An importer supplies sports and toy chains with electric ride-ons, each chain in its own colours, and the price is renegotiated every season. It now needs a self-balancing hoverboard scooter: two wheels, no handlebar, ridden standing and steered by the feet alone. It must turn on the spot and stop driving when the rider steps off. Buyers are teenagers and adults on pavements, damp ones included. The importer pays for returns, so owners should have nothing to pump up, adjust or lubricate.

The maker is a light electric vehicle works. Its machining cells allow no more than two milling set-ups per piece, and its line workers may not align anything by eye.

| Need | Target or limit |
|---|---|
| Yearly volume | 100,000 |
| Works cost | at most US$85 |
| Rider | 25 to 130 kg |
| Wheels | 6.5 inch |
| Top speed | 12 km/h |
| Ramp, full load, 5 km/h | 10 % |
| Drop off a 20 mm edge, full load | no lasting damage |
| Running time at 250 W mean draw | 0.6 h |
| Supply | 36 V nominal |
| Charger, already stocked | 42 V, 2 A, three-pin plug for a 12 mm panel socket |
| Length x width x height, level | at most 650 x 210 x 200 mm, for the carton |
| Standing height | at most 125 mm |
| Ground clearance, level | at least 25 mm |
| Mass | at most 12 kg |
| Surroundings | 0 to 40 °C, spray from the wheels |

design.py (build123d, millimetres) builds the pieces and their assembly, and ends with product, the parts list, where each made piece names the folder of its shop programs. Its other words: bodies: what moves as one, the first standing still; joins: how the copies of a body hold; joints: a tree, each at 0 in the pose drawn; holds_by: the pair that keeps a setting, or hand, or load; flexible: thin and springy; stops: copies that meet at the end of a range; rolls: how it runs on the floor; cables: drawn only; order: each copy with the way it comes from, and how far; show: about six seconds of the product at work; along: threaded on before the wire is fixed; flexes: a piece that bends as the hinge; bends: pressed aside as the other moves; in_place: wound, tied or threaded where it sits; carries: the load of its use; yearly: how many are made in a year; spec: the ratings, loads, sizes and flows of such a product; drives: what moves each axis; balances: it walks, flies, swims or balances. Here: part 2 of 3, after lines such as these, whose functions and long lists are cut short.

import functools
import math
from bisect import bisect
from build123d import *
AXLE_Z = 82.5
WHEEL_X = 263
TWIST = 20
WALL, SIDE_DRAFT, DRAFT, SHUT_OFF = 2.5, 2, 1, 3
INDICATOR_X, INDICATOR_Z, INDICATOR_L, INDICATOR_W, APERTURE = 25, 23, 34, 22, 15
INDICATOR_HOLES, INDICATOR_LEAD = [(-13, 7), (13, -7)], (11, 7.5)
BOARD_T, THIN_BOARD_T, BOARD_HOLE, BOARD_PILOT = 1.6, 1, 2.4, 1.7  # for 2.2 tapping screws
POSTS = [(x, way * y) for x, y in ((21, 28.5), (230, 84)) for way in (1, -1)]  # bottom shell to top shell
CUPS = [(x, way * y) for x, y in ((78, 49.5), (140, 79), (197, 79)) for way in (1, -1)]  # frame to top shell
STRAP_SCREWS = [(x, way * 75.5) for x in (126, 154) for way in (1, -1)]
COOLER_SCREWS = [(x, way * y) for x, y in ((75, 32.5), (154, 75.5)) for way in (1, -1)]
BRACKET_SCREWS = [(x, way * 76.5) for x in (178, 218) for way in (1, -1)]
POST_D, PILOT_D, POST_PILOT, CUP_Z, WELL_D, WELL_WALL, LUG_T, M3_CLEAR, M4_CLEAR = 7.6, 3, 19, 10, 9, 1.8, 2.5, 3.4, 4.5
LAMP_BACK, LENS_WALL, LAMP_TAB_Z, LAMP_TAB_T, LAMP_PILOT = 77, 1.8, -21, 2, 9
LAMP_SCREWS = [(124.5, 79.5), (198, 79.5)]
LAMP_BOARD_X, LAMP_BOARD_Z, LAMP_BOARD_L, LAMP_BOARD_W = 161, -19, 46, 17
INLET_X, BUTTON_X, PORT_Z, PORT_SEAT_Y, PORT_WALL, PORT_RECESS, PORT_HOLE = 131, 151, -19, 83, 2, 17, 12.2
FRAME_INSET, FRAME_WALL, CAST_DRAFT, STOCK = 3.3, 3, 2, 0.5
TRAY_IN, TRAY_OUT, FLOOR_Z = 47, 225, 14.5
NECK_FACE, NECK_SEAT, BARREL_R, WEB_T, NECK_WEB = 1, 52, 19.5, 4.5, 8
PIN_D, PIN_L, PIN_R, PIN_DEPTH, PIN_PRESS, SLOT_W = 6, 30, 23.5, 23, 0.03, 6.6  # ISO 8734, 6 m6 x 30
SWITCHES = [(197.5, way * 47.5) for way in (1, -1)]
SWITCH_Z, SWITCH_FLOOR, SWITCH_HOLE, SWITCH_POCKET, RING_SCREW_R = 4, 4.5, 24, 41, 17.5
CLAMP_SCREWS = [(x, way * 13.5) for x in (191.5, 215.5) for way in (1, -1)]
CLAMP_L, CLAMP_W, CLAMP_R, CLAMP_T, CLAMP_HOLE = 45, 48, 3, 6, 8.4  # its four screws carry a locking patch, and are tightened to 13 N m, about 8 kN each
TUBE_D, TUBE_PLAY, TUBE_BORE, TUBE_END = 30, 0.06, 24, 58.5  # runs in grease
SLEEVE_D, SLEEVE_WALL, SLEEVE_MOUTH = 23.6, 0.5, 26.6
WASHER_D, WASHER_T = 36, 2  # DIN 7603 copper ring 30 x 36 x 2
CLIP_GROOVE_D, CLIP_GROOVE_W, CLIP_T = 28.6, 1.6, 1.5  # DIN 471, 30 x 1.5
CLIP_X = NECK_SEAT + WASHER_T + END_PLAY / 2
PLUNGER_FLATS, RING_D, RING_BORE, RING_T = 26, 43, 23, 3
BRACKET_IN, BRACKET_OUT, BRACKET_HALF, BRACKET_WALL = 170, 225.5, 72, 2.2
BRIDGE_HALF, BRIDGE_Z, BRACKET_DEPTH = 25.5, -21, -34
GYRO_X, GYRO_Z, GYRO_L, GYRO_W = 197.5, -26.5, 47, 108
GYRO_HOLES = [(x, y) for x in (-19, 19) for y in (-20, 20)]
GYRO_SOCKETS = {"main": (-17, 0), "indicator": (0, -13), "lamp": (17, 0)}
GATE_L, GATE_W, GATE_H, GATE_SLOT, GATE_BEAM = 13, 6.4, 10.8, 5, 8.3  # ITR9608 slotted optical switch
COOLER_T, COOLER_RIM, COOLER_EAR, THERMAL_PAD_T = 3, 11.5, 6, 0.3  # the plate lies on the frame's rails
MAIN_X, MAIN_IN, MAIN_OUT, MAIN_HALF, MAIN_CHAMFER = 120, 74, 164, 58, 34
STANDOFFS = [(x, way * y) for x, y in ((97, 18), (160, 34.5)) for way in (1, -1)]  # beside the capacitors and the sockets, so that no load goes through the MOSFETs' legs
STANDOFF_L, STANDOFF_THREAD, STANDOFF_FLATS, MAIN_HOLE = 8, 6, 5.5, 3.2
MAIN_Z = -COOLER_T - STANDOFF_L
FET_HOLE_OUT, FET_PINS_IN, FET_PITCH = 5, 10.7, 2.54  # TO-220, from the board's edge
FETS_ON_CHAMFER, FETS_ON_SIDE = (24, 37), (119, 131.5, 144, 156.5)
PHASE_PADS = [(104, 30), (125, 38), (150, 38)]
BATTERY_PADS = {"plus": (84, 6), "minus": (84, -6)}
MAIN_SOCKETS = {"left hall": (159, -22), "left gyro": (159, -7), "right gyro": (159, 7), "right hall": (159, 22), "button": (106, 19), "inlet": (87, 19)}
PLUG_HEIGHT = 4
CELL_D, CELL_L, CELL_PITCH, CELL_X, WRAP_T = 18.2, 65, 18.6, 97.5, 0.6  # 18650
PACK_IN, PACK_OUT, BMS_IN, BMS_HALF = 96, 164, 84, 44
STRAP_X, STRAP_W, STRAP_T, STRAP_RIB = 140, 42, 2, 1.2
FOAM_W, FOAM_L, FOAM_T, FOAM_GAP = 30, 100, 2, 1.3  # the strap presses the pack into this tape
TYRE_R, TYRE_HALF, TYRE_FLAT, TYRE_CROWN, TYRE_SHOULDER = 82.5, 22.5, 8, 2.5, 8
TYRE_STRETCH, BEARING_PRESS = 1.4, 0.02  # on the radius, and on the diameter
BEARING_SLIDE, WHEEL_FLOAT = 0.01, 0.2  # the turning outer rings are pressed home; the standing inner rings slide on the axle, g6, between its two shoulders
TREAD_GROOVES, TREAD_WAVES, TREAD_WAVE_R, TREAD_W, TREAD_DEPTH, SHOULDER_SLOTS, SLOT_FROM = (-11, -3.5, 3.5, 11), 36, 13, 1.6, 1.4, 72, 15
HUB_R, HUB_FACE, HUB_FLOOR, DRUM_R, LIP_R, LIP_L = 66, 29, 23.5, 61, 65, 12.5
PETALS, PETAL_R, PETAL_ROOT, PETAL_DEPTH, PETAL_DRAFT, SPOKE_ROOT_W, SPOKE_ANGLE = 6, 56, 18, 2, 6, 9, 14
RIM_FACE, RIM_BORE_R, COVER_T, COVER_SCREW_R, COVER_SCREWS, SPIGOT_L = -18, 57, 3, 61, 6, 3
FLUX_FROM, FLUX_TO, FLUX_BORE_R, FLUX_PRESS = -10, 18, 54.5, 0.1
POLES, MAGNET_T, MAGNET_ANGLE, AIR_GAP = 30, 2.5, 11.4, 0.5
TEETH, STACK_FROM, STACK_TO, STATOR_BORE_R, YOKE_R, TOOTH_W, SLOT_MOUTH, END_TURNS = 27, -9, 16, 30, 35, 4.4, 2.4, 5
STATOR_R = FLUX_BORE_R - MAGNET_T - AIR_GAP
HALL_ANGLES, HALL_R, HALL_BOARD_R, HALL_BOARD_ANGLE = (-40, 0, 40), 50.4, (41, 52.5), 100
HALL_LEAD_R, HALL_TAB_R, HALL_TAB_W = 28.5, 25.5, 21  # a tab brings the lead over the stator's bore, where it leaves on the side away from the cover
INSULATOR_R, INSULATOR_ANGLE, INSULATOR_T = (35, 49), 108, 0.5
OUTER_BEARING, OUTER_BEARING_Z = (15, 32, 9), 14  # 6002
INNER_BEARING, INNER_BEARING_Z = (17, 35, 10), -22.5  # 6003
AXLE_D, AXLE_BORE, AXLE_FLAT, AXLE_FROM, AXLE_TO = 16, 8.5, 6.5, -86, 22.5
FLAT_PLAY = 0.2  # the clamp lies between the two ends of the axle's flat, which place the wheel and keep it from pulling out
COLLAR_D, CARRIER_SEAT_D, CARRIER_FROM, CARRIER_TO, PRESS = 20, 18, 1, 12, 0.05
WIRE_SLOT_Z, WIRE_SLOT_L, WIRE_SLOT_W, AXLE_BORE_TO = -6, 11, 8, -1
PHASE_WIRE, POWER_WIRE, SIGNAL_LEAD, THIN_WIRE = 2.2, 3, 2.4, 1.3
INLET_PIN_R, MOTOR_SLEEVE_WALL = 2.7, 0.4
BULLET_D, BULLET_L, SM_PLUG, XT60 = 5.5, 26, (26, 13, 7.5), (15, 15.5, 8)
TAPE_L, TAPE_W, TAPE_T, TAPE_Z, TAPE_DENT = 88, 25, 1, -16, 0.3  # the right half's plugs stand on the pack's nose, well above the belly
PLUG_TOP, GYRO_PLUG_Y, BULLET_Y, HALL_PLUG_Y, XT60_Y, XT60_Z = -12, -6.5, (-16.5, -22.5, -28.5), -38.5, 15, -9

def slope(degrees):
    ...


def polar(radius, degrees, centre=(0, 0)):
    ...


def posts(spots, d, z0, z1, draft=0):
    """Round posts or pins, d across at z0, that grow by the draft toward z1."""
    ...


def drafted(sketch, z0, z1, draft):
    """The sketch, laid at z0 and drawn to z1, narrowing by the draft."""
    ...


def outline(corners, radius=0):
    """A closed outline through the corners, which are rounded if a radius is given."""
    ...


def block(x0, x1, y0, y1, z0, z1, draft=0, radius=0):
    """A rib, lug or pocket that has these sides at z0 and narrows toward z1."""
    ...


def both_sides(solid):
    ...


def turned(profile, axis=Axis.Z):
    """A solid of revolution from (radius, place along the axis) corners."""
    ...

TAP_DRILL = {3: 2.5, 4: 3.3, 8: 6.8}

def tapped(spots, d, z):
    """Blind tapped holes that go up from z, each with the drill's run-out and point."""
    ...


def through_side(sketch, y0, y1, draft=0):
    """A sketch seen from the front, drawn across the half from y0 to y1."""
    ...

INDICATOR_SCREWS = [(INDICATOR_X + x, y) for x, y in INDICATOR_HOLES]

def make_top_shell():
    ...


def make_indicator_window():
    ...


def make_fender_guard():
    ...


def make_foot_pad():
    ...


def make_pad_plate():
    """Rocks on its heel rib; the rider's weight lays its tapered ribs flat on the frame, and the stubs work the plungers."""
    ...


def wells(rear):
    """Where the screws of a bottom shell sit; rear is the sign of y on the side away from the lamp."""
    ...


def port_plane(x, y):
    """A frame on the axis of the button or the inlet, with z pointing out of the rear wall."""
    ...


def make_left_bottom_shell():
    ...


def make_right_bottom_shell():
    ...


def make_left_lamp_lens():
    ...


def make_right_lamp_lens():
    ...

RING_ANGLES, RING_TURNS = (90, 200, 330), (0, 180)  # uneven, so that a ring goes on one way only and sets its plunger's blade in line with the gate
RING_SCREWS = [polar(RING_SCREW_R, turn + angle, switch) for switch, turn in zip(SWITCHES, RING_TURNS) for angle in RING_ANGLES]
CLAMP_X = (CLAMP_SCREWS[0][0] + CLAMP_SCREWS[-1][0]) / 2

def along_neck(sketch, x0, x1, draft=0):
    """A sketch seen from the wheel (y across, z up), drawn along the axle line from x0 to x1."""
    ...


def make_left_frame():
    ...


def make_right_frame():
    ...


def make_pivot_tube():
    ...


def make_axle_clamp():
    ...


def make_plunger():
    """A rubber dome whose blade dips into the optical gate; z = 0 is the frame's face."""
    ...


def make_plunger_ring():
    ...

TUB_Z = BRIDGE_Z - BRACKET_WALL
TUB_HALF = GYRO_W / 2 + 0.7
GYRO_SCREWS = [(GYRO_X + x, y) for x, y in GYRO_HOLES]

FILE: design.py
def bracket_hollows():
    """What opens toward the frame: a chimney round each plunger, the hoods at the ends, and the bridge over the clamp."""
    x0, x1, end = BRACKET_IN + BRACKET_WALL, BRACKET_OUT - BRACKET_WALL, BRACKET_HALF - BRACKET_WALL
    with BuildPart() as chimney:
        add(block(x0, x1, BRIDGE_HALF + BRACKET_WALL - 0.6, end, 0, BRACKET_DEPTH, DRAFT, 2))
        side_view = [(0, 1), (0, TUB_Z), (TUB_HALF + 2, TUB_Z), (TUB_HALF + 2.3, BRACKET_DEPTH + BRACKET_WALL), (TUB_HALF + 4.4, BRACKET_DEPTH + BRACKET_WALL), (end + 1, TUB_Z + 3), (end + 1, 1)]
        add(along_neck(outline(side_view), BRACKET_IN, BRACKET_OUT), mode=Mode.INTERSECT)
    return [
        *both_sides(chimney.part),
        block(BRACKET_IN - 30, BRACKET_OUT + 30, -BRIDGE_HALF, BRIDGE_HALF, 0, BRIDGE_Z, SHUT_OFF),
    ]


def make_gyro_bracket():
    x0, x1 = BRACKET_IN + BRACKET_WALL, BRACKET_OUT - BRACKET_WALL
    with BuildPart() as bracket:
        add(block(BRACKET_IN, BRACKET_OUT, -BRACKET_HALF, BRACKET_HALF, 0, BRACKET_DEPTH, DRAFT, 4))
        shoulder = [(BRACKET_HALF + 2, 1), (BRACKET_HALF + 2, TUB_Z + 3), (TUB_HALF + 5.3, BRACKET_DEPTH)]
        add(along_neck(outline([*shoulder, *[(-y, z) for y, z in shoulder[::-1]]]), BRACKET_IN - 1, BRACKET_OUT + 1), mode=Mode.INTERSECT)
        for x, y in BRACKET_SCREWS:
            add(block(x - 4.5, x + 4.5, y - math.copysign(8, y), y + math.copysign(4.3, y), 0, -LUG_T, radius=3))
        add(bracket_hollows(), mode=Mode.SUBTRACT)
        add(block(x0, x1, -TUB_HALF - 0.2, TUB_HALF + 0.2, BRACKET_DEPTH, TUB_Z, DRAFT, 2), mode=Mode.SUBTRACT)
        add(posts(GYRO_SCREWS, 5, GYRO_Z, TUB_Z, DRAFT))
        add(posts(GYRO_SCREWS, BOARD_PILOT, GYRO_Z, BRIDGE_Z), mode=Mode.SUBTRACT)
        add(posts(BRACKET_SCREWS, M4_CLEAR, 0, -LUG_T), mode=Mode.SUBTRACT)
    return bracket.part


def bare_board(shape, thickness, holes=()):
    """A circuit board from its outline and (x, y, diameter) holes; the parts stand on +z."""
    with BuildPart() as board:
        extrude(shape, thickness)
        if holes:
            add([pin for x, y, d in holes for pin in posts([(x, y)], d, 0, thickness)], mode=Mode.SUBTRACT)
    return board.part


def rectangle(length, width, radius):
    return outline([(-length / 2, -width / 2), (length / 2, -width / 2), (length / 2, width / 2), (-length / 2, width / 2)], radius)


GATES = [(x - GYRO_X, y) for x, y in SWITCHES]
GATE_PINS = [(x, y) for x in (-5, 5) for y in (-1.27, 1.27)]


def make_gyro_board():
    pins = [(x + dx, y + dy, 0.8) for x, y in GATES for dx, dy in GATE_PINS]
    return bare_board(rectangle(GYRO_L, GYRO_W, 2), BOARD_T, [*[(x, y, BOARD_HOLE) for x, y in GYRO_HOLES], *pins])


def make_indicator_board():
    return bare_board(rectangle(INDICATOR_L, INDICATOR_W, 1), BOARD_T, [(x, y, BOARD_HOLE) for x, y in INDICATOR_HOLES])


def make_status_board():
    return make_indicator_board()


def make_lamp_board():
    return bare_board(rectangle(LAMP_BOARD_L, LAMP_BOARD_W, 2), THIN_BOARD_T)


def main_corners(grow=0):
    """The main board's corners in the half's x and y, with its sides and chamfers moved out by grow."""
    side = [(MAIN_IN, MAIN_HALF - MAIN_CHAMFER + grow * math.sqrt(2)), (MAIN_IN + MAIN_CHAMFER - grow * slope(22.5), MAIN_HALF + grow), (MAIN_OUT, MAIN_HALF + grow)]
    return [*[(x, -y) for x, y in side], *side[::-1]]


def fet_places():
    """Each MOSFET: the point on the board's edge that it lies under, and the way that its tab points."""
    side = [(*polar(s, 45, (MAIN_IN, MAIN_HALF - MAIN_CHAMFER)), 135) for s in FETS_ON_CHAMFER] + [(x, MAIN_HALF, 90) for x in FETS_ON_SIDE]
    return [(x, way * y, way * angle) for way in (1, -1) for x, y, angle in side]


FET_SCREWS = [polar(FET_HOLE_OUT, angle, (x, y)) for x, y, angle in fet_places()]
FET_PINS = [polar(k * FET_PITCH, angle + 90, polar(-FET_PINS_IN, angle, (x, y))) for x, y, angle in fet_places() for k in (-1, 0, 1)]


def make_main_board():
    holes = [*[(x, y, 1.1) for x, y in FET_PINS], *[(x, way * y, 2.15) for x, y in PHASE_PADS for way in (1, -1)], *[(x, y, 3) for x, y in BATTERY_PADS.values()]]
    holes += [(x, y, MAIN_HOLE) for x, y in STANDOFFS]
    return bare_board(outline([(x - MAIN_X, y) for x, y in main_corners()], 2), BOARD_T, [(x - MAIN_X, y, d) for x, y, d in holes])


def cooler_corners():
    x, y = COOLER_SCREWS[2]
    body = main_corners(COOLER_RIM)[3:]
    edge, nose = MAIN_HALF + COOLER_RIM, MAIN_IN - 4
    ear = [(x + COOLER_EAR - 1, y + COOLER_EAR), (x - COOLER_EAR, y + COOLER_EAR), (x - COOLER_EAR, edge)]
    side = [(MAIN_OUT, edge + 1), *ear, body[1], (nose, body[2][1] - 4)]
    return [*[(x, -y) for x, y in side[::-1]], *side]


def make_cooling_plate():
    with BuildPart() as plate:
        extrude(outline(cooler_corners(), 2), COOLER_T)
        with Locations(*COOLER_SCREWS):
            Hole(M4_CLEAR / 2)
        with Locations(*FET_SCREWS, *STANDOFFS):
            Hole(3 / 2)  # M3
    return plate.part


def thermal_pad_corners():
    """The plate's outline without its ears, cut back clear of the screws and standoffs."""
    (x0, y0), (x1, y1), _ = main_corners(COOLER_RIM - 1.5)[3:]
    first = polar(COOLER_RIM - 1.5, 135, polar(FETS_ON_CHAMFER[0] - 7, 45, (MAIN_IN, MAIN_HALF - MAIN_CHAMFER)))
    x, y = STANDOFFS[2]
    side = [(x - 6, y + 8), (x0 - 0.5, y + 8), (x0 - 0.5, y0), (x1, y1), first, polar(36, -45, first)]
    return [*[(x, -y) for x, y in side[::-1]], *side]


def make_thermal_pad():
    with BuildPart() as pad:
        extrude(outline(thermal_pad_corners(), 2), THERMAL_PAD_T)
        with Locations(*FET_SCREWS):
            Hole(M3_CLEAR / 2)
    return pad.part


# ---------------------------------------------------------------- battery and strap

CELL_TOP = FLOOR_Z - FOAM_GAP - WRAP_T - CELL_PITCH / 2
CELL_ROWS = [(7, CELL_TOP), (7, CELL_TOP - CELL_PITCH), (6, CELL_TOP - CELL_PITCH * (1 + math.sqrt(3) / 2))]
CELLS = [((k - (count - 1) / 2) * CELL_PITCH, z) for count, z in CELL_ROWS for k in range(count)]
PACK_BELLY = CELL_ROWS[-1][1] - CELL_PITCH / 2 - WRAP_T


def pack_section(grow=0):
    """The wrapped pack as seen from the wheel."""
    ends = [((count - 1) / 2 * CELL_PITCH, z) for count, z in CELL_ROWS]
    with BuildSketch() as sketch:
        add(outline([*ends, *[(-y, z) for y, z in ends[::-1]]]))
        offset(amount=CELL_PITCH / 2 + WRAP_T + grow)
    return sketch.sketch


def strap_section(grow=0):
    """The strap's inner face (grow 0) or an outer one: it bears on the pack's belly and chamfers, and its legs have draft."""
    reach = CELL_PITCH / 2 + WRAP_T + grow
    knee = polar(reach, -SHUT_OFF, (3 * CELL_PITCH, CELL_ROWS[1][1]))
    foot = knee[0] - knee[1] * slope(SHUT_OFF)
    with BuildSketch() as sketch:
        add(pack_section(grow))
        add(outline([knee, (foot, 0), (-foot, 0), (-knee[0], knee[1])]))
        Rectangle(200, 60, align=(Align.CENTER, Align.MIN), mode=Mode.SUBTRACT)
    return sketch.sketch


def strap_windows():
    columns = [(STRAP_X + way * 4.5, STRAP_X + way * (STRAP_W / 2 - 6)) for way in (1, -1)]
    return [block(x0, x1, y0, y1, PACK_BELLY - 6, -15, DRAFT, 1.5) for x0, x1 in columns for y0, y1 in ((-40, 40), (47, 62), (-62, -47))]


def make_battery_strap():
    x0, x1, depth = STRAP_X - STRAP_W / 2, STRAP_X + STRAP_W / 2, PACK_BELLY - STRAP_T - STRAP_RIB - 1
    with BuildPart() as strap:
        add(along_neck(strap_section(STRAP_T), x0, x1) & block(x0, x1, -90, 90, 0, depth, 0.7))
        for x in (x0 + 1.7, STRAP_X, x1 - 1.7):
            add(along_neck(strap_section(STRAP_T + STRAP_RIB), x - 2, x + 2) & block(x - 1.2, x + 1.2, -90, 90, 0, depth, 0.7))
        add(both_sides(block(x0 + 1, x1 - 1, 60, STRAP_SCREWS[0][1] + 4.5, 0, -LUG_T, radius=3)))
        add(along_neck(strap_section(), x0 - 1, x1 + 1), mode=Mode.SUBTRACT)
        add(strap_windows(), mode=Mode.SUBTRACT)
        add(posts(STRAP_SCREWS, M4_CLEAR, 0, -LUG_T), mode=Mode.SUBTRACT)
    return strap.part


# ---------------------------------------------------------------- wheel

COVER_HOLES = [polar(COVER_SCREW_R, 30 + k * 360 / COVER_SCREWS) for k in range(COVER_SCREWS)]
HUB_SEAT_R, COVER_SEAT_R = ((bearing[1] - BEARING_PRESS) / 2 for bearing in (OUTER_BEARING, INNER_BEARING))  # N7
LIP_END, HUB_BACK = RIM_FACE + LIP_L, TYRE_HALF


def drum_profile(grow=0):
    """The rim's outside, from the cover's face to the hub flange: the seat of the tyre."""
    return [(LIP_R + grow, RIM_FACE), (LIP_R + grow, LIP_END), (DRUM_R + grow, LIP_END + 1.5), (DRUM_R + grow, HUB_BACK - 1), (HUB_R + grow, HUB_BACK)]


def tread_scallop(z):
    """One wave of a groove that runs round the crown."""
    half, floor = 180 / TREAD_WAVES, TYRE_R - TYRE_CROWN * max(abs(z) - TYRE_FLAT, 0) / (TYRE_HALF - TYRE_FLAT) - TREAD_DEPTH
    with BuildPart() as scallop:
        with BuildSketch(Plane.YZ.offset(floor)):
            with Locations((0, z + math.copysign(TREAD_WAVE_R - 1, z))):
                Circle(TREAD_WAVE_R + TREAD_W / 2)
                Circle(TREAD_WAVE_R - TREAD_W / 2, mode=Mode.SUBTRACT)
        extrude(amount=TREAD_DEPTH + 2)
        add(drafted(outline([(0, 0), polar(TYRE_R + 5, -half), polar(TYRE_R + 5, half)]), z - 5, z + 5, 0), mode=Mode.INTERSECT)
    return scallop.part


def make_tyre():
    seat = drum_profile(-TYRE_STRETCH)  # the bore as moulded; on the rim it is stretched by 2 %
    crown = [(TYRE_R - TYRE_CROWN, TYRE_HALF), (TYRE_R, TYRE_FLAT), (TYRE_R, -TYRE_FLAT), (TYRE_R - TYRE_CROWN, -TYRE_HALF)]
    with BuildSketch() as section:
        add(outline([(LIP_R + 1.5, -TYRE_HALF), (LIP_R, RIM_FACE + 0.3), (seat[0][0], RIM_FACE + 2), *seat[1:], *crown]))
        fillet(section.vertices().group_by(Axis.X)[-2], TYRE_SHOULDER)
        fillet(section.vertices().group_by(Axis.X)[-1], 3 * TYRE_FLAT)
    with BuildPart() as tyre:
        revolve(Plane.XZ * section.sketch)
        cutter = through_side(outline([(TYRE_R + 1, SLOT_FROM), (TYRE_R - 2.8, SLOT_FROM), (TYRE_R - 7.5, TYRE_HALF + 1), (TYRE_R + 1, TYRE_HALF + 1)]), -1, 1)
        add([Rot(0, 0, 360 * (k + 0.5) / SHOULDER_SLOTS) * side for k in range(SHOULDER_SLOTS) for side in (cutter, cutter.mirror(Plane.XY))], mode=Mode.SUBTRACT)
        add([Rot(0, 0, 360 * (k + 0.5) / TREAD_WAVES) * wave for wave in map(tread_scallop, TREAD_GROOVES) for k in range(TREAD_WAVES)], mode=Mode.SUBTRACT)
    return tyre.part


def petals():
    """The sunk flower of the hub face, between six raised spokes."""
    nose = PETAL_ROOT + SPOKE_ROOT_W / 2
    with BuildSketch() as spoke:
        with Locations((nose, 0)):
            Circle(SPOKE_ROOT_W / 2)
        flank = polar(SPOKE_ROOT_W / 2, 90 + SPOKE_ANGLE, (nose, 0))
        tip = polar(PETAL_R, SPOKE_ANGLE, flank)
        add(outline([flank, (flank[0], -flank[1]), (tip[0], -tip[1]), tip]))
    with BuildSketch() as flower:
        Circle(PETAL_R)
        with PolarLocations(0, PETALS):
            add(spoke.sketch, mode=Mode.SUBTRACT)
        fillet([corner for corner in flower.vertices() if math.hypot(corner.X, corner.Y) > PETAL_R - 0.1], 4)
    return flower.sketch


def rim_profile(stock=0):
    """The rim's section; stock is what the casting carries on the faces that are turned."""
    seat, shoulder = HUB_SEAT_R, OUTER_BEARING_Z + OUTER_BEARING[2]
    bore, drum = RIM_BORE_R - stock, drum_profile()
    taper, edge = (1.5 if stock else 0), (0 if stock else 0.5)
    return [
        (0, shoulder + 1), (seat - 2.6, shoulder + 1), (seat - 2.5, shoulder - stock), (seat - stock - taper / 4, shoulder - stock),
        *([] if stock else [(seat, OUTER_BEARING_Z + edge)]), (seat - stock + edge, OUTER_BEARING_Z),
        (seat + 4, OUTER_BEARING_Z), (seat + 4.5, HUB_FLOOR - 1), (seat + 5.5, HUB_FLOOR),
        (FLUX_BORE_R - 1, HUB_FLOOR), (FLUX_BORE_R + 0.2, HUB_FLOOR - 1.2), (FLUX_BORE_R + 0.4, FLUX_TO - stock), (bore - taper / 2, FLUX_TO - stock),
        *([] if stock else [(bore, RIM_FACE + edge)]), (bore + edge + stock / 3, RIM_FACE - stock),
        (LIP_R, RIM_FACE - stock), *drum[1:], (HUB_R, HUB_FACE - 3 + stock), (HUB_R - 6, HUB_FACE + stock), (0, HUB_FACE + stock),
    ]


def rim(stock):
    with BuildPart() as body:
        add(turned(rim_profile(stock)))
        add(drafted(petals(), HUB_FACE + 1, HUB_FACE - PETAL_DEPTH, PETAL_DRAFT), mode=Mode.SUBTRACT)
        add(posts(COVER_HOLES, TAP_DRILL[4] - 0.2, RIM_FACE - stock, RIM_FACE + 9, -2) if stock else tapped(COVER_HOLES, 4, RIM_FACE), mode=Mode.SUBTRACT)
    return body.part


def make_rim():
    return rim(stock=0)


COVER_OUT, COVER_TIP, COVER_R = RIM_FACE - COVER_T, INNER_BEARING_Z - 1.8, LIP_R
COVER_BOSS_TOP, COVER_LIP_Z, COVER_HOLE_R = INNER_BEARING_Z + INNER_BEARING[2], INNER_BEARING_Z, 13
SPIGOT_R = RIM_BORE_R - 0.02


def cover_profile(stock=0):
    seat, top = COVER_SEAT_R, RIM_FACE + SPIGOT_L
    taper, edge = (0.4 if stock else 0), (0 if stock else 0.5)
    return [
        (COVER_HOLE_R, COVER_TIP), (seat + 3, COVER_TIP), (seat + 9, COVER_OUT), (COVER_R - 0.15, COVER_OUT), (COVER_R, RIM_FACE + stock),
        (SPIGOT_R + stock + taper / 2, RIM_FACE + stock), *([] if stock else [(SPIGOT_R, top - edge)]), (SPIGOT_R + stock - edge, top),
        (SPIGOT_R - 2.6, top), (SPIGOT_R - 2.9, RIM_FACE + 0.6), (SPIGOT_R - 3.5, RIM_FACE),
        (seat + 5.5, RIM_FACE), (seat + 4.3, RIM_FACE + 1.2), (seat + 4, COVER_BOSS_TOP),
        (seat - stock + edge, COVER_BOSS_TOP), *([] if stock else [(seat, COVER_BOSS_TOP - edge)]),
        (seat - stock - taper, COVER_LIP_Z + stock), (COVER_HOLE_R + 0.1, COVER_LIP_Z + stock),
    ]


def motor_cover(stock):
    with BuildPart() as cover:
        add(turned(cover_profile(stock)))
        add(posts(COVER_HOLES, M4_CLEAR, COVER_OUT, RIM_FACE + 1, 3), mode=Mode.SUBTRACT)
    return cover.part


def make_motor_cover():
    return motor_cover(stock=0)


def make_flux_ring():
    outer = RIM_BORE_R + FLUX_PRESS / 2
    with BuildPart() as ring:
        with BuildSketch(Plane.XZ):
            add(outline([(FLUX_BORE_R, FLUX_FROM), (outer, FLUX_FROM), (outer, FLUX_TO - 0.6), (outer - 0.6, FLUX_TO), (FLUX_BORE_R, FLUX_TO)]))
        revolve()
    return ring.part


CARRIER_LIP_R, CARRIER_LIP_T, CARRIER_WEB, CARRIER_WALL, CARRIER_HUB_R = 32.5, 5, (5, 9), 3.2, 13.5


def carrier_windows():
    with BuildSketch() as sketch:
        Circle(STATOR_BORE_R - CARRIER_WALL - 2)
        Circle(CARRIER_HUB_R + 2, mode=Mode.SUBTRACT)
        with PolarLocations(STATOR_BORE_R / 2 + 3, 3, start_angle=60):
            Rectangle(STATOR_BORE_R, 13, mode=Mode.SUBTRACT)
        fillet(sketch.vertices(), 2.5)
    return sketch.sketch


def stator_carrier(stock):
    seat, bore, inner = STATOR_BORE_R + PRESS / 2 + stock, CARRIER_SEAT_D / 2 - stock, STATOR_BORE_R - CARRIER_WALL
    taper, edge, (web0, web1), top = (0.5 if stock else 0), (0 if stock else 0.5), CARRIER_WEB, STACK_TO + CARRIER_LIP_T
    profile = [
        (bore + edge, CARRIER_FROM - stock), (CARRIER_HUB_R, CARRIER_FROM - stock), (CARRIER_HUB_R + 0.3, web0), (inner - 0.7, web0), (inner, STACK_FROM),
        (seat - edge, STACK_FROM), *([] if stock else [(seat, STACK_FROM + edge)]), (seat + taper, STACK_TO - stock), (CARRIER_LIP_R, STACK_TO - stock),
        (CARRIER_LIP_R - 0.1, top), (inner + 1.2, top), (inner - 0.4, web1), (CARRIER_HUB_R + 0.3, web1), (CARRIER_HUB_R, CARRIER_TO),
        (bore - taper, CARRIER_TO), *([] if stock else [(bore, CARRIER_FROM + edge)]),
    ]
    with BuildPart() as carrier:
        add(turned(profile))
        add(drafted(carrier_windows(), web0 - 0.5, web1 + 0.5, 3), mode=Mode.SUBTRACT)
    return carrier.part


def make_stator_carrier():
    return stator_carrier(stock=0)


# The axle's steps: diameter, and where each ends
AXLE_STEPS = [
    (AXLE_D, INNER_BEARING_Z - 2), (INNER_BEARING[0] - BEARING_SLIDE, COVER_BOSS_TOP + WHEEL_FLOAT), (COLLAR_D, CARRIER_FROM),
    (CARRIER_SEAT_D + PRESS, OUTER_BEARING_Z), (OUTER_BEARING[0] - BEARING_SLIDE, AXLE_TO),
]
FLAT_FROM, FLAT_TO = (CLAMP_X - WHEEL_X + way * (CLAMP_L / 2 + FLAT_PLAY) for way in (-1, 1))


def axle_profile(stock=0):
    """The axle's outside, end to end; stock is left on the two ground seats."""
    (clamp, clamp_end), (inner, inner_end), (collar, collar_end), (carrier, carrier_end), (outer, end) = [(d / 2, z) for d, z in AXLE_STEPS]
    return [
        (clamp - 0.5, AXLE_FROM), (clamp, AXLE_FROM + 0.5), (clamp, clamp_end), (inner + stock, clamp_end + 1 + 2 * stock), (inner + stock, inner_end), (collar, inner_end),
        (collar, collar_end), (carrier, collar_end), (carrier, carrier_end - 0.4), (carrier - 0.4, carrier_end),
        (outer + stock, carrier_end), (outer + stock, end - 0.5 - stock), (outer - 0.5, end),
    ]


def make_axle():
    bore = AXLE_BORE / 2
    with BuildPart() as axle:
        add(turned([*axle_profile(), (0, AXLE_TO), (0, AXLE_BORE_TO + bore / slope(59)), (bore, AXLE_BORE_TO), (bore, AXLE_FROM + 0.5), (bore + 0.5, AXLE_FROM)]))
        add(block(AXLE_FLAT, AXLE_D, -AXLE_D, AXLE_D, FLAT_FROM, FLAT_TO), mode=Mode.SUBTRACT)  # the clamp bears here
        with BuildSketch(Plane.YZ):
            with Locations((0, WIRE_SLOT_Z)):
                SlotOverall(WIRE_SLOT_L, WIRE_SLOT_W, rotation=90)
        extrude(amount=COLLAR_D, mode=Mode.SUBTRACT)  # the leads leave the bore here
    return axle.part


HALL_PINS = [polar(k * 1.27, angle + 90, polar(HALL_R, angle)) for angle in HALL_ANGLES for k in (-1, 0, 1)]
HALL_RISE = END_TURNS + INSULATOR_T
HALL_Z = STACK_FROM - HALL_RISE


def make_hall_board():
    inner, outer = HALL_BOARD_R
    with BuildSketch() as arc:
        Circle(outer)
        Circle(inner, mode=Mode.SUBTRACT)
        add(outline([(0, 0), *(polar(2 * outer, way * HALL_BOARD_ANGLE / 2) for way in (-1, 0, 1))]), mode=Mode.INTERSECT)
        with Locations((HALL_TAB_R, 0)):
            Rectangle(inner + 1 - HALL_TAB_R, HALL_TAB_W, align=(Align.MIN, Align.CENTER))
        fillet(arc.vertices(), 1)
    return bare_board(arc.sketch, THIN_BOARD_T, [(x, y, 0.75) for x, y in HALL_PINS])


def make_hall_insulator():
    inner, outer = INSULATOR_R
    with BuildPart() as insulator:
        with BuildSketch() as arc:
            Circle(outer)
            Circle(inner, mode=Mode.SUBTRACT)
            add(outline([(0, 0), *(polar(2 * outer, way * INSULATOR_ANGLE / 2) for way in (-1, 0, 1))]), mode=Mode.INTERSECT)
            fillet(arc.vertices(), 2)
        extrude(amount=INSULATOR_T)
    return insulator.part


# ---------------------------------------------------------------- bought pieces


def pan_screw(d, length, head_d, head_h, point):
    """A cross-recess pan head screw, its head bearing on z = 0."""
    with BuildPart() as screw:
        add(turned([(0, -length), (d / 2 - point / 2, -length), (d / 2, point - length), (d / 2, 0), (head_d / 2, 0), (head_d / 2, head_h), (0, head_h)]))
        fillet(screw.edges().group_by(Axis.Z)[-1], head_h / 2)
        with Locations((0, 0, head_h)):
            with PolarLocations(0, 2, angular_range=180):
                Box(head_d / 2, d / 5, head_h, mode=Mode.SUBTRACT)
    return screw.part


def make_m4_screw():
    return pan_screw(4, 10, 8, 3.1, 0.5)


def make_m3_screw():
    return pan_screw(3, 6, 5.6, 2.4, 0.4)


def make_shell_screw():
    return pan_screw(3.9, 13, 7.4, 3.2, 3)


def make_lens_screw():
    return pan_screw(2.9, 9.5, 5.5, 2.4, 2.3)


def make_board_screw():
    return pan_screw(2.2, 6.5, 4.2, 1.8, 1.8)


def make_clamp_screw():
    with BuildPart() as screw:  # ISO 4762 M8 x 20
        add(turned([(0, -20), (3.4, -20), (4, -19.4), (4, 0), (6.5, 0), (6.5, 7.2), (5.8, 8), (0, 8)]))
        with BuildSketch(Plane.XY.offset(8)):
            RegularPolygon(3, 6, major_radius=False)
        extrude(amount=-4.4, mode=Mode.SUBTRACT)
    return screw.part


def ring(bore, outside, width):
    with BuildPart() as part:
        with BuildSketch():
            Circle(outside / 2)
            Circle(bore / 2, mode=Mode.SUBTRACT)
        extrude(amount=width)
    return part.part


def bearing_rings(bore, outside, width):
    step = bore + 0.32 * (outside - bore)
    return ring(bore, step, width), ring(step + 0.4, outside, width)


def make_stop_pin():
    return turned([(0, 0), (2.6, 0), (PIN_D / 2, 0.4), (PIN_D / 2, PIN_L - 1.2), (2.7, PIN_L), (0, PIN_L)])


def make_thrust_washer():
    return ring(TUBE_D + 0.2, WASHER_D, WASHER_T)


def make_harness_sleeve():
    knee, flare = TUBE_END - 1, (SLEEVE_MOUTH - SLEEVE_D) / 2
    end = [(SLEEVE_D / 2, knee), (SLEEVE_MOUTH / 2, knee + flare), (SLEEVE_MOUTH / 2, knee + flare + 1)]
    outside = [*[(r, -z) for r, z in end[::-1]], *end]
    return turned([*outside, *[(r - SLEEVE_WALL, z) for r, z in outside[::-1]]])


def make_motor_sleeve():
    with BuildPart() as sleeve:
        for inset, mode in ((0.1, Mode.ADD), (0.1 + MOTOR_SLEEVE_WALL, Mode.SUBTRACT)):
            add(posts([(0, 0)], AXLE_BORE - 2 * inset, AXLE_FROM - 1.5, AXLE_BORE_TO - inset), mode=mode)
            with BuildSketch(Plane.YZ):
                with Locations((0, WIRE_SLOT_Z)):
                    SlotOverall(WIRE_SLOT_L - 2 * inset, WIRE_SLOT_W - 2 * inset, rotation=90)
                Rectangle(COLLAR_D, 2 * (inset - AXLE_BORE_TO), mode=Mode.SUBTRACT)
            extrude(amount=COLLAR_D / 2 + 0.2, mode=mode)
    return sleeve.part


def make_circlip():
    inner, lug, back, lug_w, gap = CLIP_GROOVE_D / 2, 5, 3.5, 4, 4.2
    across = (gap + lug_w) / 2
    with BuildPart() as clip:
        with BuildSketch() as flat:
            with Locations((0, 0.2 * back)):
                Circle(inner + 0.8 * back)
            with Locations((-across, -0.6 * inner), (across, -0.6 * inner)):
                Rectangle(lug_w, inner + lug, align=(Align.CENTER, Align.MAX))
            Circle(inner + lug, mode=Mode.INTERSECT)
            Circle(inner, mode=Mode.SUBTRACT)
            Rectangle(gap, inner + 2 * lug, align=(Align.CENTER, Align.MAX), mode=Mode.SUBTRACT)
            fillet(flat.vertices(), 0.5)
            with Locations(*[(way * across, -inner - lug + 2.5) for way in (1, -1)]):
                Circle(1, mode=Mode.SUBTRACT)  # for the pliers
        extrude(amount=CLIP_T)
    return clip.part


def make_magnet():
    outer = FLUX_BORE_R - 0.05  # bond line
    with BuildPart() as magnet:
        with BuildSketch(Plane.XZ):
            add(outline([(FLUX_BORE_R - MAGNET_T, STACK_FROM), (outer, STACK_FROM), (outer, STACK_TO), (FLUX_BORE_R - MAGNET_T, STACK_TO)]))
        revolve(revolution_arc=MAGNET_ANGLE)
    return magnet.part


TOOTH_ANGLES = [(k + 0.5) * 360 / TEETH for k in range(TEETH)]
SHOE_R = STATOR_R - 2.3


def make_stator_stack():
    with BuildPart() as stack:
        with BuildSketch(Plane.XY.offset(STACK_FROM)):
            Circle(STATOR_R)
            Circle(SHOE_R, mode=Mode.SUBTRACT)
            with PolarLocations(STATOR_R - 1, TEETH):
                Rectangle(5, SLOT_MOUTH, mode=Mode.SUBTRACT)
            with Locations(*[Rot(0, 0, angle) * Pos(STATOR_R - 1, 0) for angle in HALL_ANGLES]):
                Rectangle(5, 4.3, mode=Mode.SUBTRACT)  # notches for the Hall sensors
            with PolarLocations((YOKE_R + SHOE_R) / 2, TEETH, start_angle=TOOTH_ANGLES[0]):
                Rectangle(SHOE_R - YOKE_R + 1, TOOTH_W)
            Circle(YOKE_R)
            Circle(STATOR_BORE_R, mode=Mode.SUBTRACT)
        extrude(amount=STACK_TO - STACK_FROM)
    return stack.part


def make_stator_winding():
    length, middle, root, tip = STACK_TO - STACK_FROM, (STACK_FROM + STACK_TO) / 2, YOKE_R + 0.8, SHOE_R - 1
    with BuildPart() as coil:
        for radius in (root, tip):
            with BuildSketch(Plane.YZ.offset(radius)):
                with Locations((0, middle)):
                    SlotOverall(length + 2 * END_TURNS, 2 * radius * slope(180 / TEETH) - 0.5, rotation=90)
        loft(ruled=True)
        with Locations((root, 0, middle)):
            Box(2 * (tip - root) + 2, TOOTH_W + 0.1, length + 0.1, mode=Mode.SUBTRACT)
    with BuildPart() as winding:
        add([Rot(0, 0, angle) * coil.part for angle in TOOTH_ANGLES])
        add(Pos(0, 0, STACK_TO + 1) * ring(2 * YOKE_R - 2, 2 * root + 1, 2))  # the links from coil to coil
    return winding.part


def make_stator_liner():
    return Pos(0, 0, STACK_FROM - 1) * ring(2 * STATOR_BORE_R + 0.6, 2 * YOKE_R + 1, 1)


def make_hall_sensor():
    """TO-92S, standing on its legs; z = 0 is the board's underside, and the body lies toward -z."""
    with BuildPart() as sensor:
        add(block(-0.75, 0.75, -2, 2, -HALL_RISE - 0.5, -HALL_RISE - 3.5))
        with Locations(*[(0, k * 1.27, -HALL_RISE - 1) for k in (-1, 0, 1)]):
            Box(0.4, 0.4, HALL_RISE + 1 + THIN_BOARD_T + 0.6, align=(Align.CENTER, Align.CENTER, Align.MIN))
    return sensor.part


FET_TAB_T, BUSH_T = 1.3, 0.8


def make_mosfet():
    """TO-220 with bent legs; the origin is the tab's hole, on the face that is cooled."""
    pins = -FET_HOLE_OUT - FET_PINS_IN
    with BuildPart() as fet:
        add(block(-12.7, 2.8, -5, 5, 0, FET_TAB_T))
        add(block(-12.7, -3.5, -5, 5, 0, 4.5))
        for k in (-1, 0, 1):
            add(block(pins - 0.25, -12, k * FET_PITCH - 0.4, k * FET_PITCH + 0.4, 2.4, 2.9))
            add(block(pins - 0.25, pins + 0.25, k * FET_PITCH - 0.4, k * FET_PITCH + 0.4, 2.4, STANDOFF_L + BOARD_T + 1))
        add(posts([(0, 0)], 3.8, 0, FET_TAB_T), mode=Mode.SUBTRACT)
    return fet.part


def make_insulating_bush():
    return turned([(1.55, 0.1), (1.85, 0.1), (1.85, FET_TAB_T), (3, FET_TAB_T), (3, FET_TAB_T + BUSH_T), (1.55, FET_TAB_T + BUSH_T)])

def make_standoff():
    """A hexagon spacer with an M3 stud; z = 0 is its foot."""
    with BuildPart() as standoff:
        with BuildSketch():
            RegularPolygon(STANDOFF_FLATS / 2, 6, major_radius=False)
        extrude(amount=STANDOFF_L)
        add(posts([(0, 0)], 3, 0, -STANDOFF_THREAD))
        add(posts([(0, 0)], 3, STANDOFF_L, STANDOFF_L - STANDOFF_THREAD), mode=Mode.SUBTRACT)
    return standoff.part


def make_optical_gate():
    with BuildPart() as gate:
        add(block(-GATE_L / 2, GATE_L / 2, -GATE_W / 2, GATE_W / 2, 0, GATE_H))
        add(block(-GATE_SLOT / 2, GATE_SLOT / 2, -GATE_W, GATE_W, 3, GATE_H), mode=Mode.SUBTRACT)
        add(posts(GATE_PINS, 0.6, 0, -BOARD_T - 1))
    return gate.part


def make_cell():
    radius = CELL_D / 2
    return turned([(0, 0), (radius - 0.4, 0), (radius, 0.5), (radius, CELL_L - 1.7), (radius - 0.4, CELL_L - 1.2), (3.3, CELL_L - 1.2), (3.3, CELL_L), (0, CELL_L)])


def pack_body(inset):
    with BuildPart() as body:
        add(along_neck(pack_section(-inset), PACK_IN + inset, PACK_OUT - inset))
        add(along_neck(outline([(y * (BMS_HALF + 6 - inset), z) for y, z in ((-1, -34 + inset), (1, -34 + inset), (1, 11 - inset), (-1, 11 - inset))], 6), PACK_IN + 1, BMS_IN + inset, 18))
    return body.part


def make_battery_wrap():
    with BuildPart() as wrap:
        add(pack_body(0))
        add(pack_body(WRAP_T), mode=Mode.SUBTRACT)
        add(block(PACK_IN - 1, PACK_IN + 1, 52.5, 57.5, XT60_Z - 6, XT60_Z + 6), mode=Mode.SUBTRACT)  # the leads leave here
    return wrap.part


def make_battery_foam():
    return block(STRAP_X - FOAM_W / 2, STRAP_X + FOAM_W / 2, -FOAM_L / 2, FOAM_L / 2, FLOOR_Z, FLOOR_Z - FOAM_T)


def make_plug_tape():
    return block(BMS_IN - TAPE_T, BMS_IN, -TAPE_L / 2, TAPE_L / 2, TAPE_Z - TAPE_W / 2, TAPE_Z + TAPE_W / 2)


def make_cell_links():
    with BuildPart() as links:
        with BuildSketch(Plane.YZ):
            for count, z in CELL_ROWS:
                with Locations((0, z)):
                    Rectangle((count - 1) * CELL_PITCH + 6, 7)
            with Locations(*[(way * 1.5 * CELL_PITCH, (CELL_ROWS[0][1] + CELL_ROWS[-1][1]) / 2) for way in (1, -1)]):
                Rectangle(7, CELL_ROWS[0][1] - CELL_ROWS[-1][1])
        extrude(amount=0.3)
    return links.part


def make_protection_board():
    with BuildPart() as board:
        add(block(CELL_X - 1.9, CELL_X - 0.3, -BMS_HALF, BMS_HALF, -29, 6))
        add([block(CELL_X - 6.4, CELL_X - 1.9, y - 5, y + 5, -24, -14) for y in (-18, -6, 6, 18)])  # its cut-off transistors
        add(block(CELL_X - 3.5, CELL_X - 1.9, -8, 8, -6, 0))
    return board.part


def make_button_body():
    with BuildPart() as body:
        add(turned([(0, -18), (5, -18), (5, -12), (6, -12), (6, 0), (7, 0), (7, 0.7), (6.2, 1.5), (4.6, 1.5), (4.6, -2.6), (0, -2.6)]))
        with Locations((-2.5, 0, -20.5), (2.5, 0, -20.5)):
            Box(0.5, 2.2, 5)  # solder tabs
    return body.part


def make_button_cap():
    return turned([(0, -1), (4.5, -1), (4.5, 1.55), (4.25, 1.8), (0, 1.8)])


def make_charge_inlet():
    with BuildPart() as inlet:
        add(turned([(0, -12), (6, -12), (6, 0), (7.5, 0), (7.5, 1.4), (6.9, 2), (4.8, 2), (4.8, -6), (0, -6)]))
        add(posts([polar(INLET_PIN_R, 90 + 120 * k) for k in range(3)], 1, -15.5, 0))
    return inlet.part


def make_panel_nut():
    with BuildPart() as nut:
        with BuildSketch(Plane.XY.offset(-PORT_WALL)):
            RegularPolygon(7, 6, major_radius=False)
            Circle(6.04, mode=Mode.SUBTRACT)
        extrude(amount=-3)
    return nut.part


def make_bullet_connector():
    radius = BULLET_D / 2
    return turned([(0, 0), (radius - 1, 0), (radius - 0.6, 6), (radius, 7), (radius, BULLET_L - 7), (radius - 0.6, BULLET_L - 6), (radius - 1, BULLET_L), (0, BULLET_L)], Axis.X)


def make_signal_connector():
    length, width, height = SM_PLUG
    with BuildPart() as plug:
        add(block(0, 0.6 * length, -width / 2, width / 2, -height / 2, height / 2, radius=0.6))
        add(block(0, length, 1 - width / 2, width / 2 - 1, 0.7 - height / 2, height / 2))
    return plug.part


def make_battery_connector():
    length, width, height = XT60
    corners = [(-height / 2, -width / 2), (height / 2, -width / 2), (height / 2, width / 2 - 3), (1.5, width / 2), (-1.5, width / 2), (-height / 2, width / 2 - 3)]
    with BuildPart() as plug:
        add([along_neck(outline(corners), 0, length), along_neck(outline(corners, 0.6), length, 2 * length)])
    return plug.part


# ---------------------------------------------------------------- assembly

LEFT = Pos(0, 0, AXLE_Z)
RIGHT = LEFT * Rot(TWIST, 0, 0) * Rot(0, 0, 180)
HALVES = (LEFT, RIGHT)
FRONTS = (-1, 1)  # the sign of y on the lamp's side, in each half
OUTWARD = Rot(0, 90, 0)  # turns a piece's z along the axle line
FLIP = Rot(180, 0, 0)
WHEELS = [half * Pos(WHEEL_X, 0, 0) * OUTWARD for half in HALVES]
FET_Z = -COOLER_T - THERMAL_PAD_T
FETS = [LEFT * Pos(*hole, FET_Z) * Rot(0, 0, angle) * FLIP for hole, (_, _, angle) in zip(FET_SCREWS, fet_places())]
BULLET_X, SM_PLUG_X, XT60_X = (BMS_IN - TAPE_T - thickness / 2 for thickness in (BULLET_D - 2 * TAPE_DENT, SM_PLUG[2], XT60[2]))
LEFT_BULLET_Y, LEFT_BULLET_Z = 3, -30


def from_below(half, spots, z):
    """Places for screws that are driven upward, with their heads bearing at z."""
    return [half * Pos(x, y, z) * FLIP for x, y in spots]


def lamp_place(half, front):
    return half * Location(Plane((LAMP_BOARD_X, front * (LAMP_BACK - THIN_BOARD_T), LAMP_BOARD_Z), x_dir=(1, 0, 0), z_dir=(0, front, 0)))


if __name__ == "__main__":
    top_shell, window, guard, pad, pad_plate = make_top_shell(), make_indicator_window(), make_fender_guard(), make_foot_pad(), make_pad_plate()
    plunger, plunger_ring, bracket, gyro_board, gate = make_plunger(), make_plunger_ring(), make_gyro_bracket(), make_gyro_board(), make_optical_gate()
    tyre, wheel_rim, cover, flux_ring, magnet = make_tyre(), make_rim(), make_motor_cover(), make_flux_ring(), make_magnet()
    axle, carrier, stack, winding, liner = make_axle(), make_stator_carrier(), make_stator_stack(), make_stator_winding(), make_stator_liner()
    hall_board, hall_sensor, lamp_board, clamp = make_hall_board(), make_hall_sensor(), make_lamp_board(), make_axle_clamp()
    insulator, standoff = make_hall_insulator(), make_standoff()
    hub_inner, hub_outer = bearing_rings(*OUTER_BEARING)
    cover_inner, cover_outer = bearing_rings(*INNER_BEARING)
    washer, circlip, mosfet, bush = make_thrust_washer(), make_circlip(), make_mosfet(), make_insulating_bush()
    cell, links, bullet, signal_plug = make_cell(), make_cell_links(), make_bullet_connector(), make_signal_connector()
    m4, m3, m8 = make_m4_screw(), make_m3_screw(), make_clamp_screw()
    shell_screw, board_screw, lens_screw, motor_sleeve = make_shell_screw(), make_board_screw(), make_lens_screw(), make_motor_sleeve()
    button_place, inlet_place = (LEFT * Location(port_plane(x, PORT_SEAT_Y)) for x in (BUTTON_X, INLET_X))
    sides = list(zip(HALVES, FRONTS))
    assembly = Compound(children=[
        LEFT * make_left_frame(),  # Left frame-1
        RIGHT * make_right_frame(),  # Right frame-1
        LEFT * OUTWARD * make_pivot_tube(),  # Pivot tube-1
        LEFT * OUTWARD * make_harness_sleeve(),  # Harness sleeve-1
        LEFT * Pos(NECK_FACE + PIN_DEPTH - PIN_L, 0, -PIN_R) * OUTWARD * make_stop_pin(),  # Stop pin-1
        *[half * Pos(x, 0, 0) * OUTWARD * washer for half, x in ((LEFT, NECK_SEAT), (RIGHT, NECK_SEAT), (LEFT, -NECK_FACE))],  # Thrust washer
        *[half * Pos(CLIP_X, 0, 0) * OUTWARD * Rot(0, 0, 90) * circlip for half in HALVES],  # Circlip
        *[half * top_shell for half in HALVES],  # Top shell
        *[half * guard for half in HALVES],  # Fender guard
        *[half * window for half in HALVES],  # Indicator window
        LEFT * Pos(INDICATOR_X, 0, INDICATOR_Z) * make_indicator_board(),  # Charge indicator board-1
        RIGHT * Pos(INDICATOR_X, 0, INDICATOR_Z) * make_status_board(),  # Status indicator board-1
        *[place * board_screw for half in HALVES for place in from_below(half, INDICATOR_SCREWS, INDICATOR_Z)],  # Indicator screw
        *[half * pad for half in HALVES],  # Foot pad
        *[half * pad_plate for half in HALVES],  # Pad plate
        *[place * shell_screw for half in HALVES for place in from_below(half, CUPS, CUP_Z - FRAME_WALL)],  # Top shell screw
        *[half * Pos(x, y, SWITCH_Z) * plunger for half in HALVES for x, y in SWITCHES],  # Switch plunger
        *[half * Pos(x, y, SWITCH_Z) * Rot(0, 0, turn) * plunger_ring for half in HALVES for (x, y), turn in zip(SWITCHES, RING_TURNS)],  # Plunger ring
        *[place * m3 for half in HALVES for place in from_below(half, RING_SCREWS, SWITCH_Z - RING_T)],  # Ring screw
        *[wheel * tyre for wheel in WHEELS],  # Tyre
        *[wheel * wheel_rim for wheel in WHEELS],  # Rim
        *[wheel * flux_ring for wheel in WHEELS],  # Rotor flux ring
        *[wheel * Rot(0, 0, 360 * k / POLES) * magnet for wheel in WHEELS for k in range(POLES)],  # Rotor magnet
        *[wheel * cover for wheel in WHEELS],  # Motor cover
        *[place * m4 for wheel in WHEELS for place in from_below(wheel, COVER_HOLES, COVER_OUT)],  # Cover screw with thread lock
        *[wheel * Pos(0, 0, OUTER_BEARING_Z) * hub_inner for wheel in WHEELS],  # Hub bearing inner ring
        *[wheel * Pos(0, 0, OUTER_BEARING_Z) * hub_outer for wheel in WHEELS],  # Hub bearing outer ring
        *[wheel * Pos(0, 0, INNER_BEARING_Z) * cover_inner for wheel in WHEELS],  # Cover bearing inner ring
        *[wheel * Pos(0, 0, INNER_BEARING_Z) * cover_outer for wheel in WHEELS],  # Cover bearing outer ring
        *[wheel * axle for wheel in WHEELS],  # Axle
        *[wheel * motor_sleeve for wheel in WHEELS],  # Motor lead sleeve
        *[wheel * carrier for wheel in WHEELS],  # Stator carrier
        *[wheel * stack for wheel in WHEELS],  # Stator stack
        *[wheel * winding for wheel in WHEELS],  # Stator winding
        *[wheel * liner for wheel in WHEELS],  # Stator liner
        *[wheel * Pos(0, 0, HALL_Z) * insulator for wheel in WHEELS],  # Hall insulator
        *[wheel * Pos(0, 0, HALL_Z) * FLIP * hall_board for wheel in WHEELS],  # Hall board
        *[wheel * Rot(0, 0, angle) * Pos(HALL_R, 0, HALL_Z) * FLIP * hall_sensor for wheel in WHEELS for angle in HALL_ANGLES],  # Hall sensor
        *[half * Pos(CLAMP_X, 0, -AXLE_FLAT - CLAMP_T) * clamp for half in HALVES],  # Axle clamp
        *[place * m8 for half in HALVES for place in from_below(half, CLAMP_SCREWS, -AXLE_FLAT - CLAMP_T)],  # Clamp screw with thread lock
        *[half * bracket for half in HALVES],  # Gyro bracket
        *[place * m4 for half in HALVES for place in from_below(half, BRACKET_SCREWS, -LUG_T)],  # Bracket screw
        *[half * Pos(GYRO_X, 0, GYRO_Z) * FLIP * gyro_board for half in HALVES],  # Gyro board
        *[half * Pos(x, y, GYRO_Z) * gate for half in HALVES for x, y in SWITCHES],  # Optical gate
        *[place * board_screw for half in HALVES for place in from_below(half, GYRO_SCREWS, GYRO_Z - BOARD_T)],  # Gyro screw
        LEFT * Pos(0, 0, -COOLER_T) * make_cooling_plate(),  # Cooling plate-1
        *[place * standoff for place in from_below(LEFT, STANDOFFS, -COOLER_T)],  # Board standoff
        LEFT * Pos(0, 0, FET_Z) * make_thermal_pad(),  # Thermal pad-1
        LEFT * Pos(MAIN_X, 0, MAIN_Z) * FLIP * make_main_board(),  # Main board-1
        *[place * m3 for place in from_below(LEFT, STANDOFFS, MAIN_Z - BOARD_T)],  # Main board screw
        *[place * mosfet for place in FETS],  # MOSFET
        *[place * bush for place in FETS],  # Insulating bush
        *[place * Pos(0, 0, FET_TAB_T + BUSH_T) * m3 for place in FETS],  # MOSFET screw
        *[place * m4 for place in from_below(LEFT, COOLER_SCREWS, -COOLER_T)],  # Cooling plate screw with thread lock
        RIGHT * make_battery_foam(),  # Battery foam-1
        RIGHT * make_battery_wrap(),  # Battery pack-1
        *[RIGHT * Pos(CELL_X + CELL_L * (k % 2), y, z) * Rot(0, 180 * (k % 2), 0) * OUTWARD * cell for k, (y, z) in enumerate(CELLS)],  # Pack cell
        *[RIGHT * Pos(x, 0, 0) * links for x in (CELL_X - 0.3, CELL_X + CELL_L)],  # Pack links
        RIGHT * make_protection_board(),  # Pack protection board-1
        RIGHT * make_battery_strap(),  # Battery strap-1
        *[place * m4 for place in from_below(RIGHT, STRAP_SCREWS, -LUG_T)],  # Strap screw
        RIGHT * make_plug_tape(),  # Plug tape-1
        RIGHT * Pos(XT60_X, XT60_Y, XT60_Z) * Rot(0, 0, 90) * make_battery_connector(),  # XT60 plug-1
        *[LEFT * Pos(x, LEFT_BULLET_Y, LEFT_BULLET_Z) * Rot(0, 0, -90) * bullet for x, _ in PHASE_PADS],  # Bullet plug
        *[RIGHT * Pos(BULLET_X, y, PLUG_TOP) * OUTWARD * bullet for y in BULLET_Y],  # Bullet plug
        *[RIGHT * Pos(SM_PLUG_X, y, PLUG_TOP) * OUTWARD * signal_plug for y in (HALL_PLUG_Y, GYRO_PLUG_Y)],  # Signal plug
        LEFT * make_left_bottom_shell(),  # Left bottom shell-1
        RIGHT * make_right_bottom_shell(),  # Right bottom shell-1
        LEFT * make_left_lamp_lens(),  # Left lamp lens-1
        RIGHT * make_right_lamp_lens(),  # Right lamp lens-1
        *[lamp_place(half, front) * lamp_board for half, front in sides],  # Lamp board
        *[half * Pos(x, front * y, LAMP_TAB_Z + LAMP_TAB_T) * lens_screw for half, front in sides for x, y in LAMP_SCREWS],  # Lens screw
        button_place * make_button_body(),  # Power button body-1
        button_place * make_button_cap(),  # Power button cap-1
        button_place * make_panel_nut(),  # Power button nut-1
        inlet_place * make_charge_inlet(),  # Charge inlet-1
        inlet_place * make_panel_nut(),  # Charge inlet nut-1
        *[place * m4 for half, front in sides for place in from_below(half, [(x, -front * y) for x, y in wells(1)[len(POSTS):]], -LUG_T)],  # Bottom shell screw
        *[place * shell_screw for half in HALVES for place in from_below(half, POSTS, -LUG_T)],  # Post screw
    ])


# ---------------------------------------------------------------- product

SIDES = ("left", "right")
BODIES = ("left half", "right half")


def point(place, *xyz):
    return [round(v, 3) for v in (place * Pos(*xyz)).position]


def way(place, *xyz):
    return [round(v, 5) for v in (place * Pos(*xyz)).position - place.position]


def copies(piece, each, side):
    """The names of the copies that one half or wheel has of a piece: side 0 is the left."""
    return [f"{piece}-{side * each + k + 1}" for k in range(each)]


def one(piece, side):
    return f"{piece}-{side + 1}"


def lead(d, colour, *corners):
    """A cable through corners given as (side, x, y, z) in that half, bent at a little over three diameters."""
    spots, radius = [Vector(point(HALVES[side], *xyz)) for side, *xyz in corners], 3.15 * d
    ways = [(b - a).normalized() for a, b in zip(spots, spots[1:])]
    through = [(spots[0], ways[0])]
    for spot, before, after in zip(spots[1:], ways, ways[1:]):
        back = radius * slope(before.get_angle(after) / 2)
        if back < 0.5:
            through.append((spot, (before + after).normalized()))
        else:
            middle = spot + (after - before).normalized() * (math.hypot(radius, back) - radius)
            through += [(spot - before * back, before), (middle, (before + after).normalized()), (spot + after * back, after)]
    through.append((spots[-1], ways[-1]))
    return {"d": d, "finish": f"{colour} plastic", "through": [[BODIES[at.X < 0], [round(v, 2) for v in at], [round(v, 3) for v in along]] for at, along in through]}


GAP_X = (PACK_OUT + BRACKET_IN) / 2  # the leads pass between the bracket and the pack or main board
PHASE_X, HALL_X = GAP_X - 1.5, GAP_X + 1.4
MAIN_FACE, GYRO_FACE = MAIN_Z - BOARD_T, GYRO_Z - BOARD_T
BELLY_Z = PACK_BELLY - STRAP_T - STRAP_RIB - SIGNAL_LEAD / 2 - 0.1  # under the strap
AXLE_LANES = [(-2.3, 0, 259, 14), (0, 2.3, 260.3, 18.5), (2.3, 0, 259, 14), (0, -2.1, 257, 20)]  # three phases and the Hall lead: y, z in the bore, x in the slot, depth below the axle line of the bend into the slot
PHASE_COLOURS = ("yellow", "blue", "green")


def out_of_motor(side, lane):
    """A motor's lead from its end in the wheel, into the stator's bore, through the slot and the axle, to the gap beside the bracket."""
    y, z, slot, bend = AXLE_LANES[lane]
    if lane < 3:
        angle = (-27, 13.3, 40)[lane] - 90
        inside = [(WHEEL_X + STACK_FROM - 2.8, *polar(radius, angle)) for radius in (YOKE_R + 0.8, STATOR_BORE_R - 2.5)]
    else:
        inside = [(WHEEL_X + HALL_Z + SIGNAL_LEAD / 2, y, -HALL_LEAD_R)]
    return [(side, *at) for at in (*inside, (slot, y, -bend), (slot, y, z), (WHEEL_X + AXLE_FROM - 1, y, z), (HALL_X if lane == 3 else PHASE_X, 2 * y, z))]


def through_tube(y, z):
    """A lane of the pivot tube, from the right half to the left; y and z as in the right half."""
    return [(1, TUBE_END - 4, y, z), (1, 20, y, z), (0, 20, -y, z), (0, TUBE_END - 4, -y, z)]


def to_main_board(y, z, down, depth, x1, y1, top):
    """From a lane of the tube, down before the cooling plate, under the main board's parts at that depth, and up to a pad or socket."""
    return [*through_tube(y, z), (0, down, -y, z), (0, down, -y, depth), (0, 96, -y, depth), (0, x1, y1, depth), (0, x1, y1, top)]


def under_pack(gap_x, x, y, length):
    """From the gap beside the bracket, under the strap, and up into a plug on the pack's nose."""
    return [(1, gap_x, y, BELLY_Z), (1, x, y, BELLY_Z), (1, x, y, PLUG_TOP - length)]


def from_plug(x, plug_y, y, z):
    """From a plug on the pack's nose to a lane of the tube."""
    return [(1, x, plug_y, PLUG_TOP), (1, x, plug_y, z), (1, 65, y, z)]


def main_socket(name):
    return (*MAIN_SOCKETS[name], MAIN_FACE - PLUG_HEIGHT)


def gyro_socket(side, name, dx=0, dy=0):
    x, y = GYRO_SOCKETS[name]
    return [(side, GYRO_X + x + dx, dy - y, z) for z in (BELLY_Z, GYRO_FACE - PLUG_HEIGHT)]
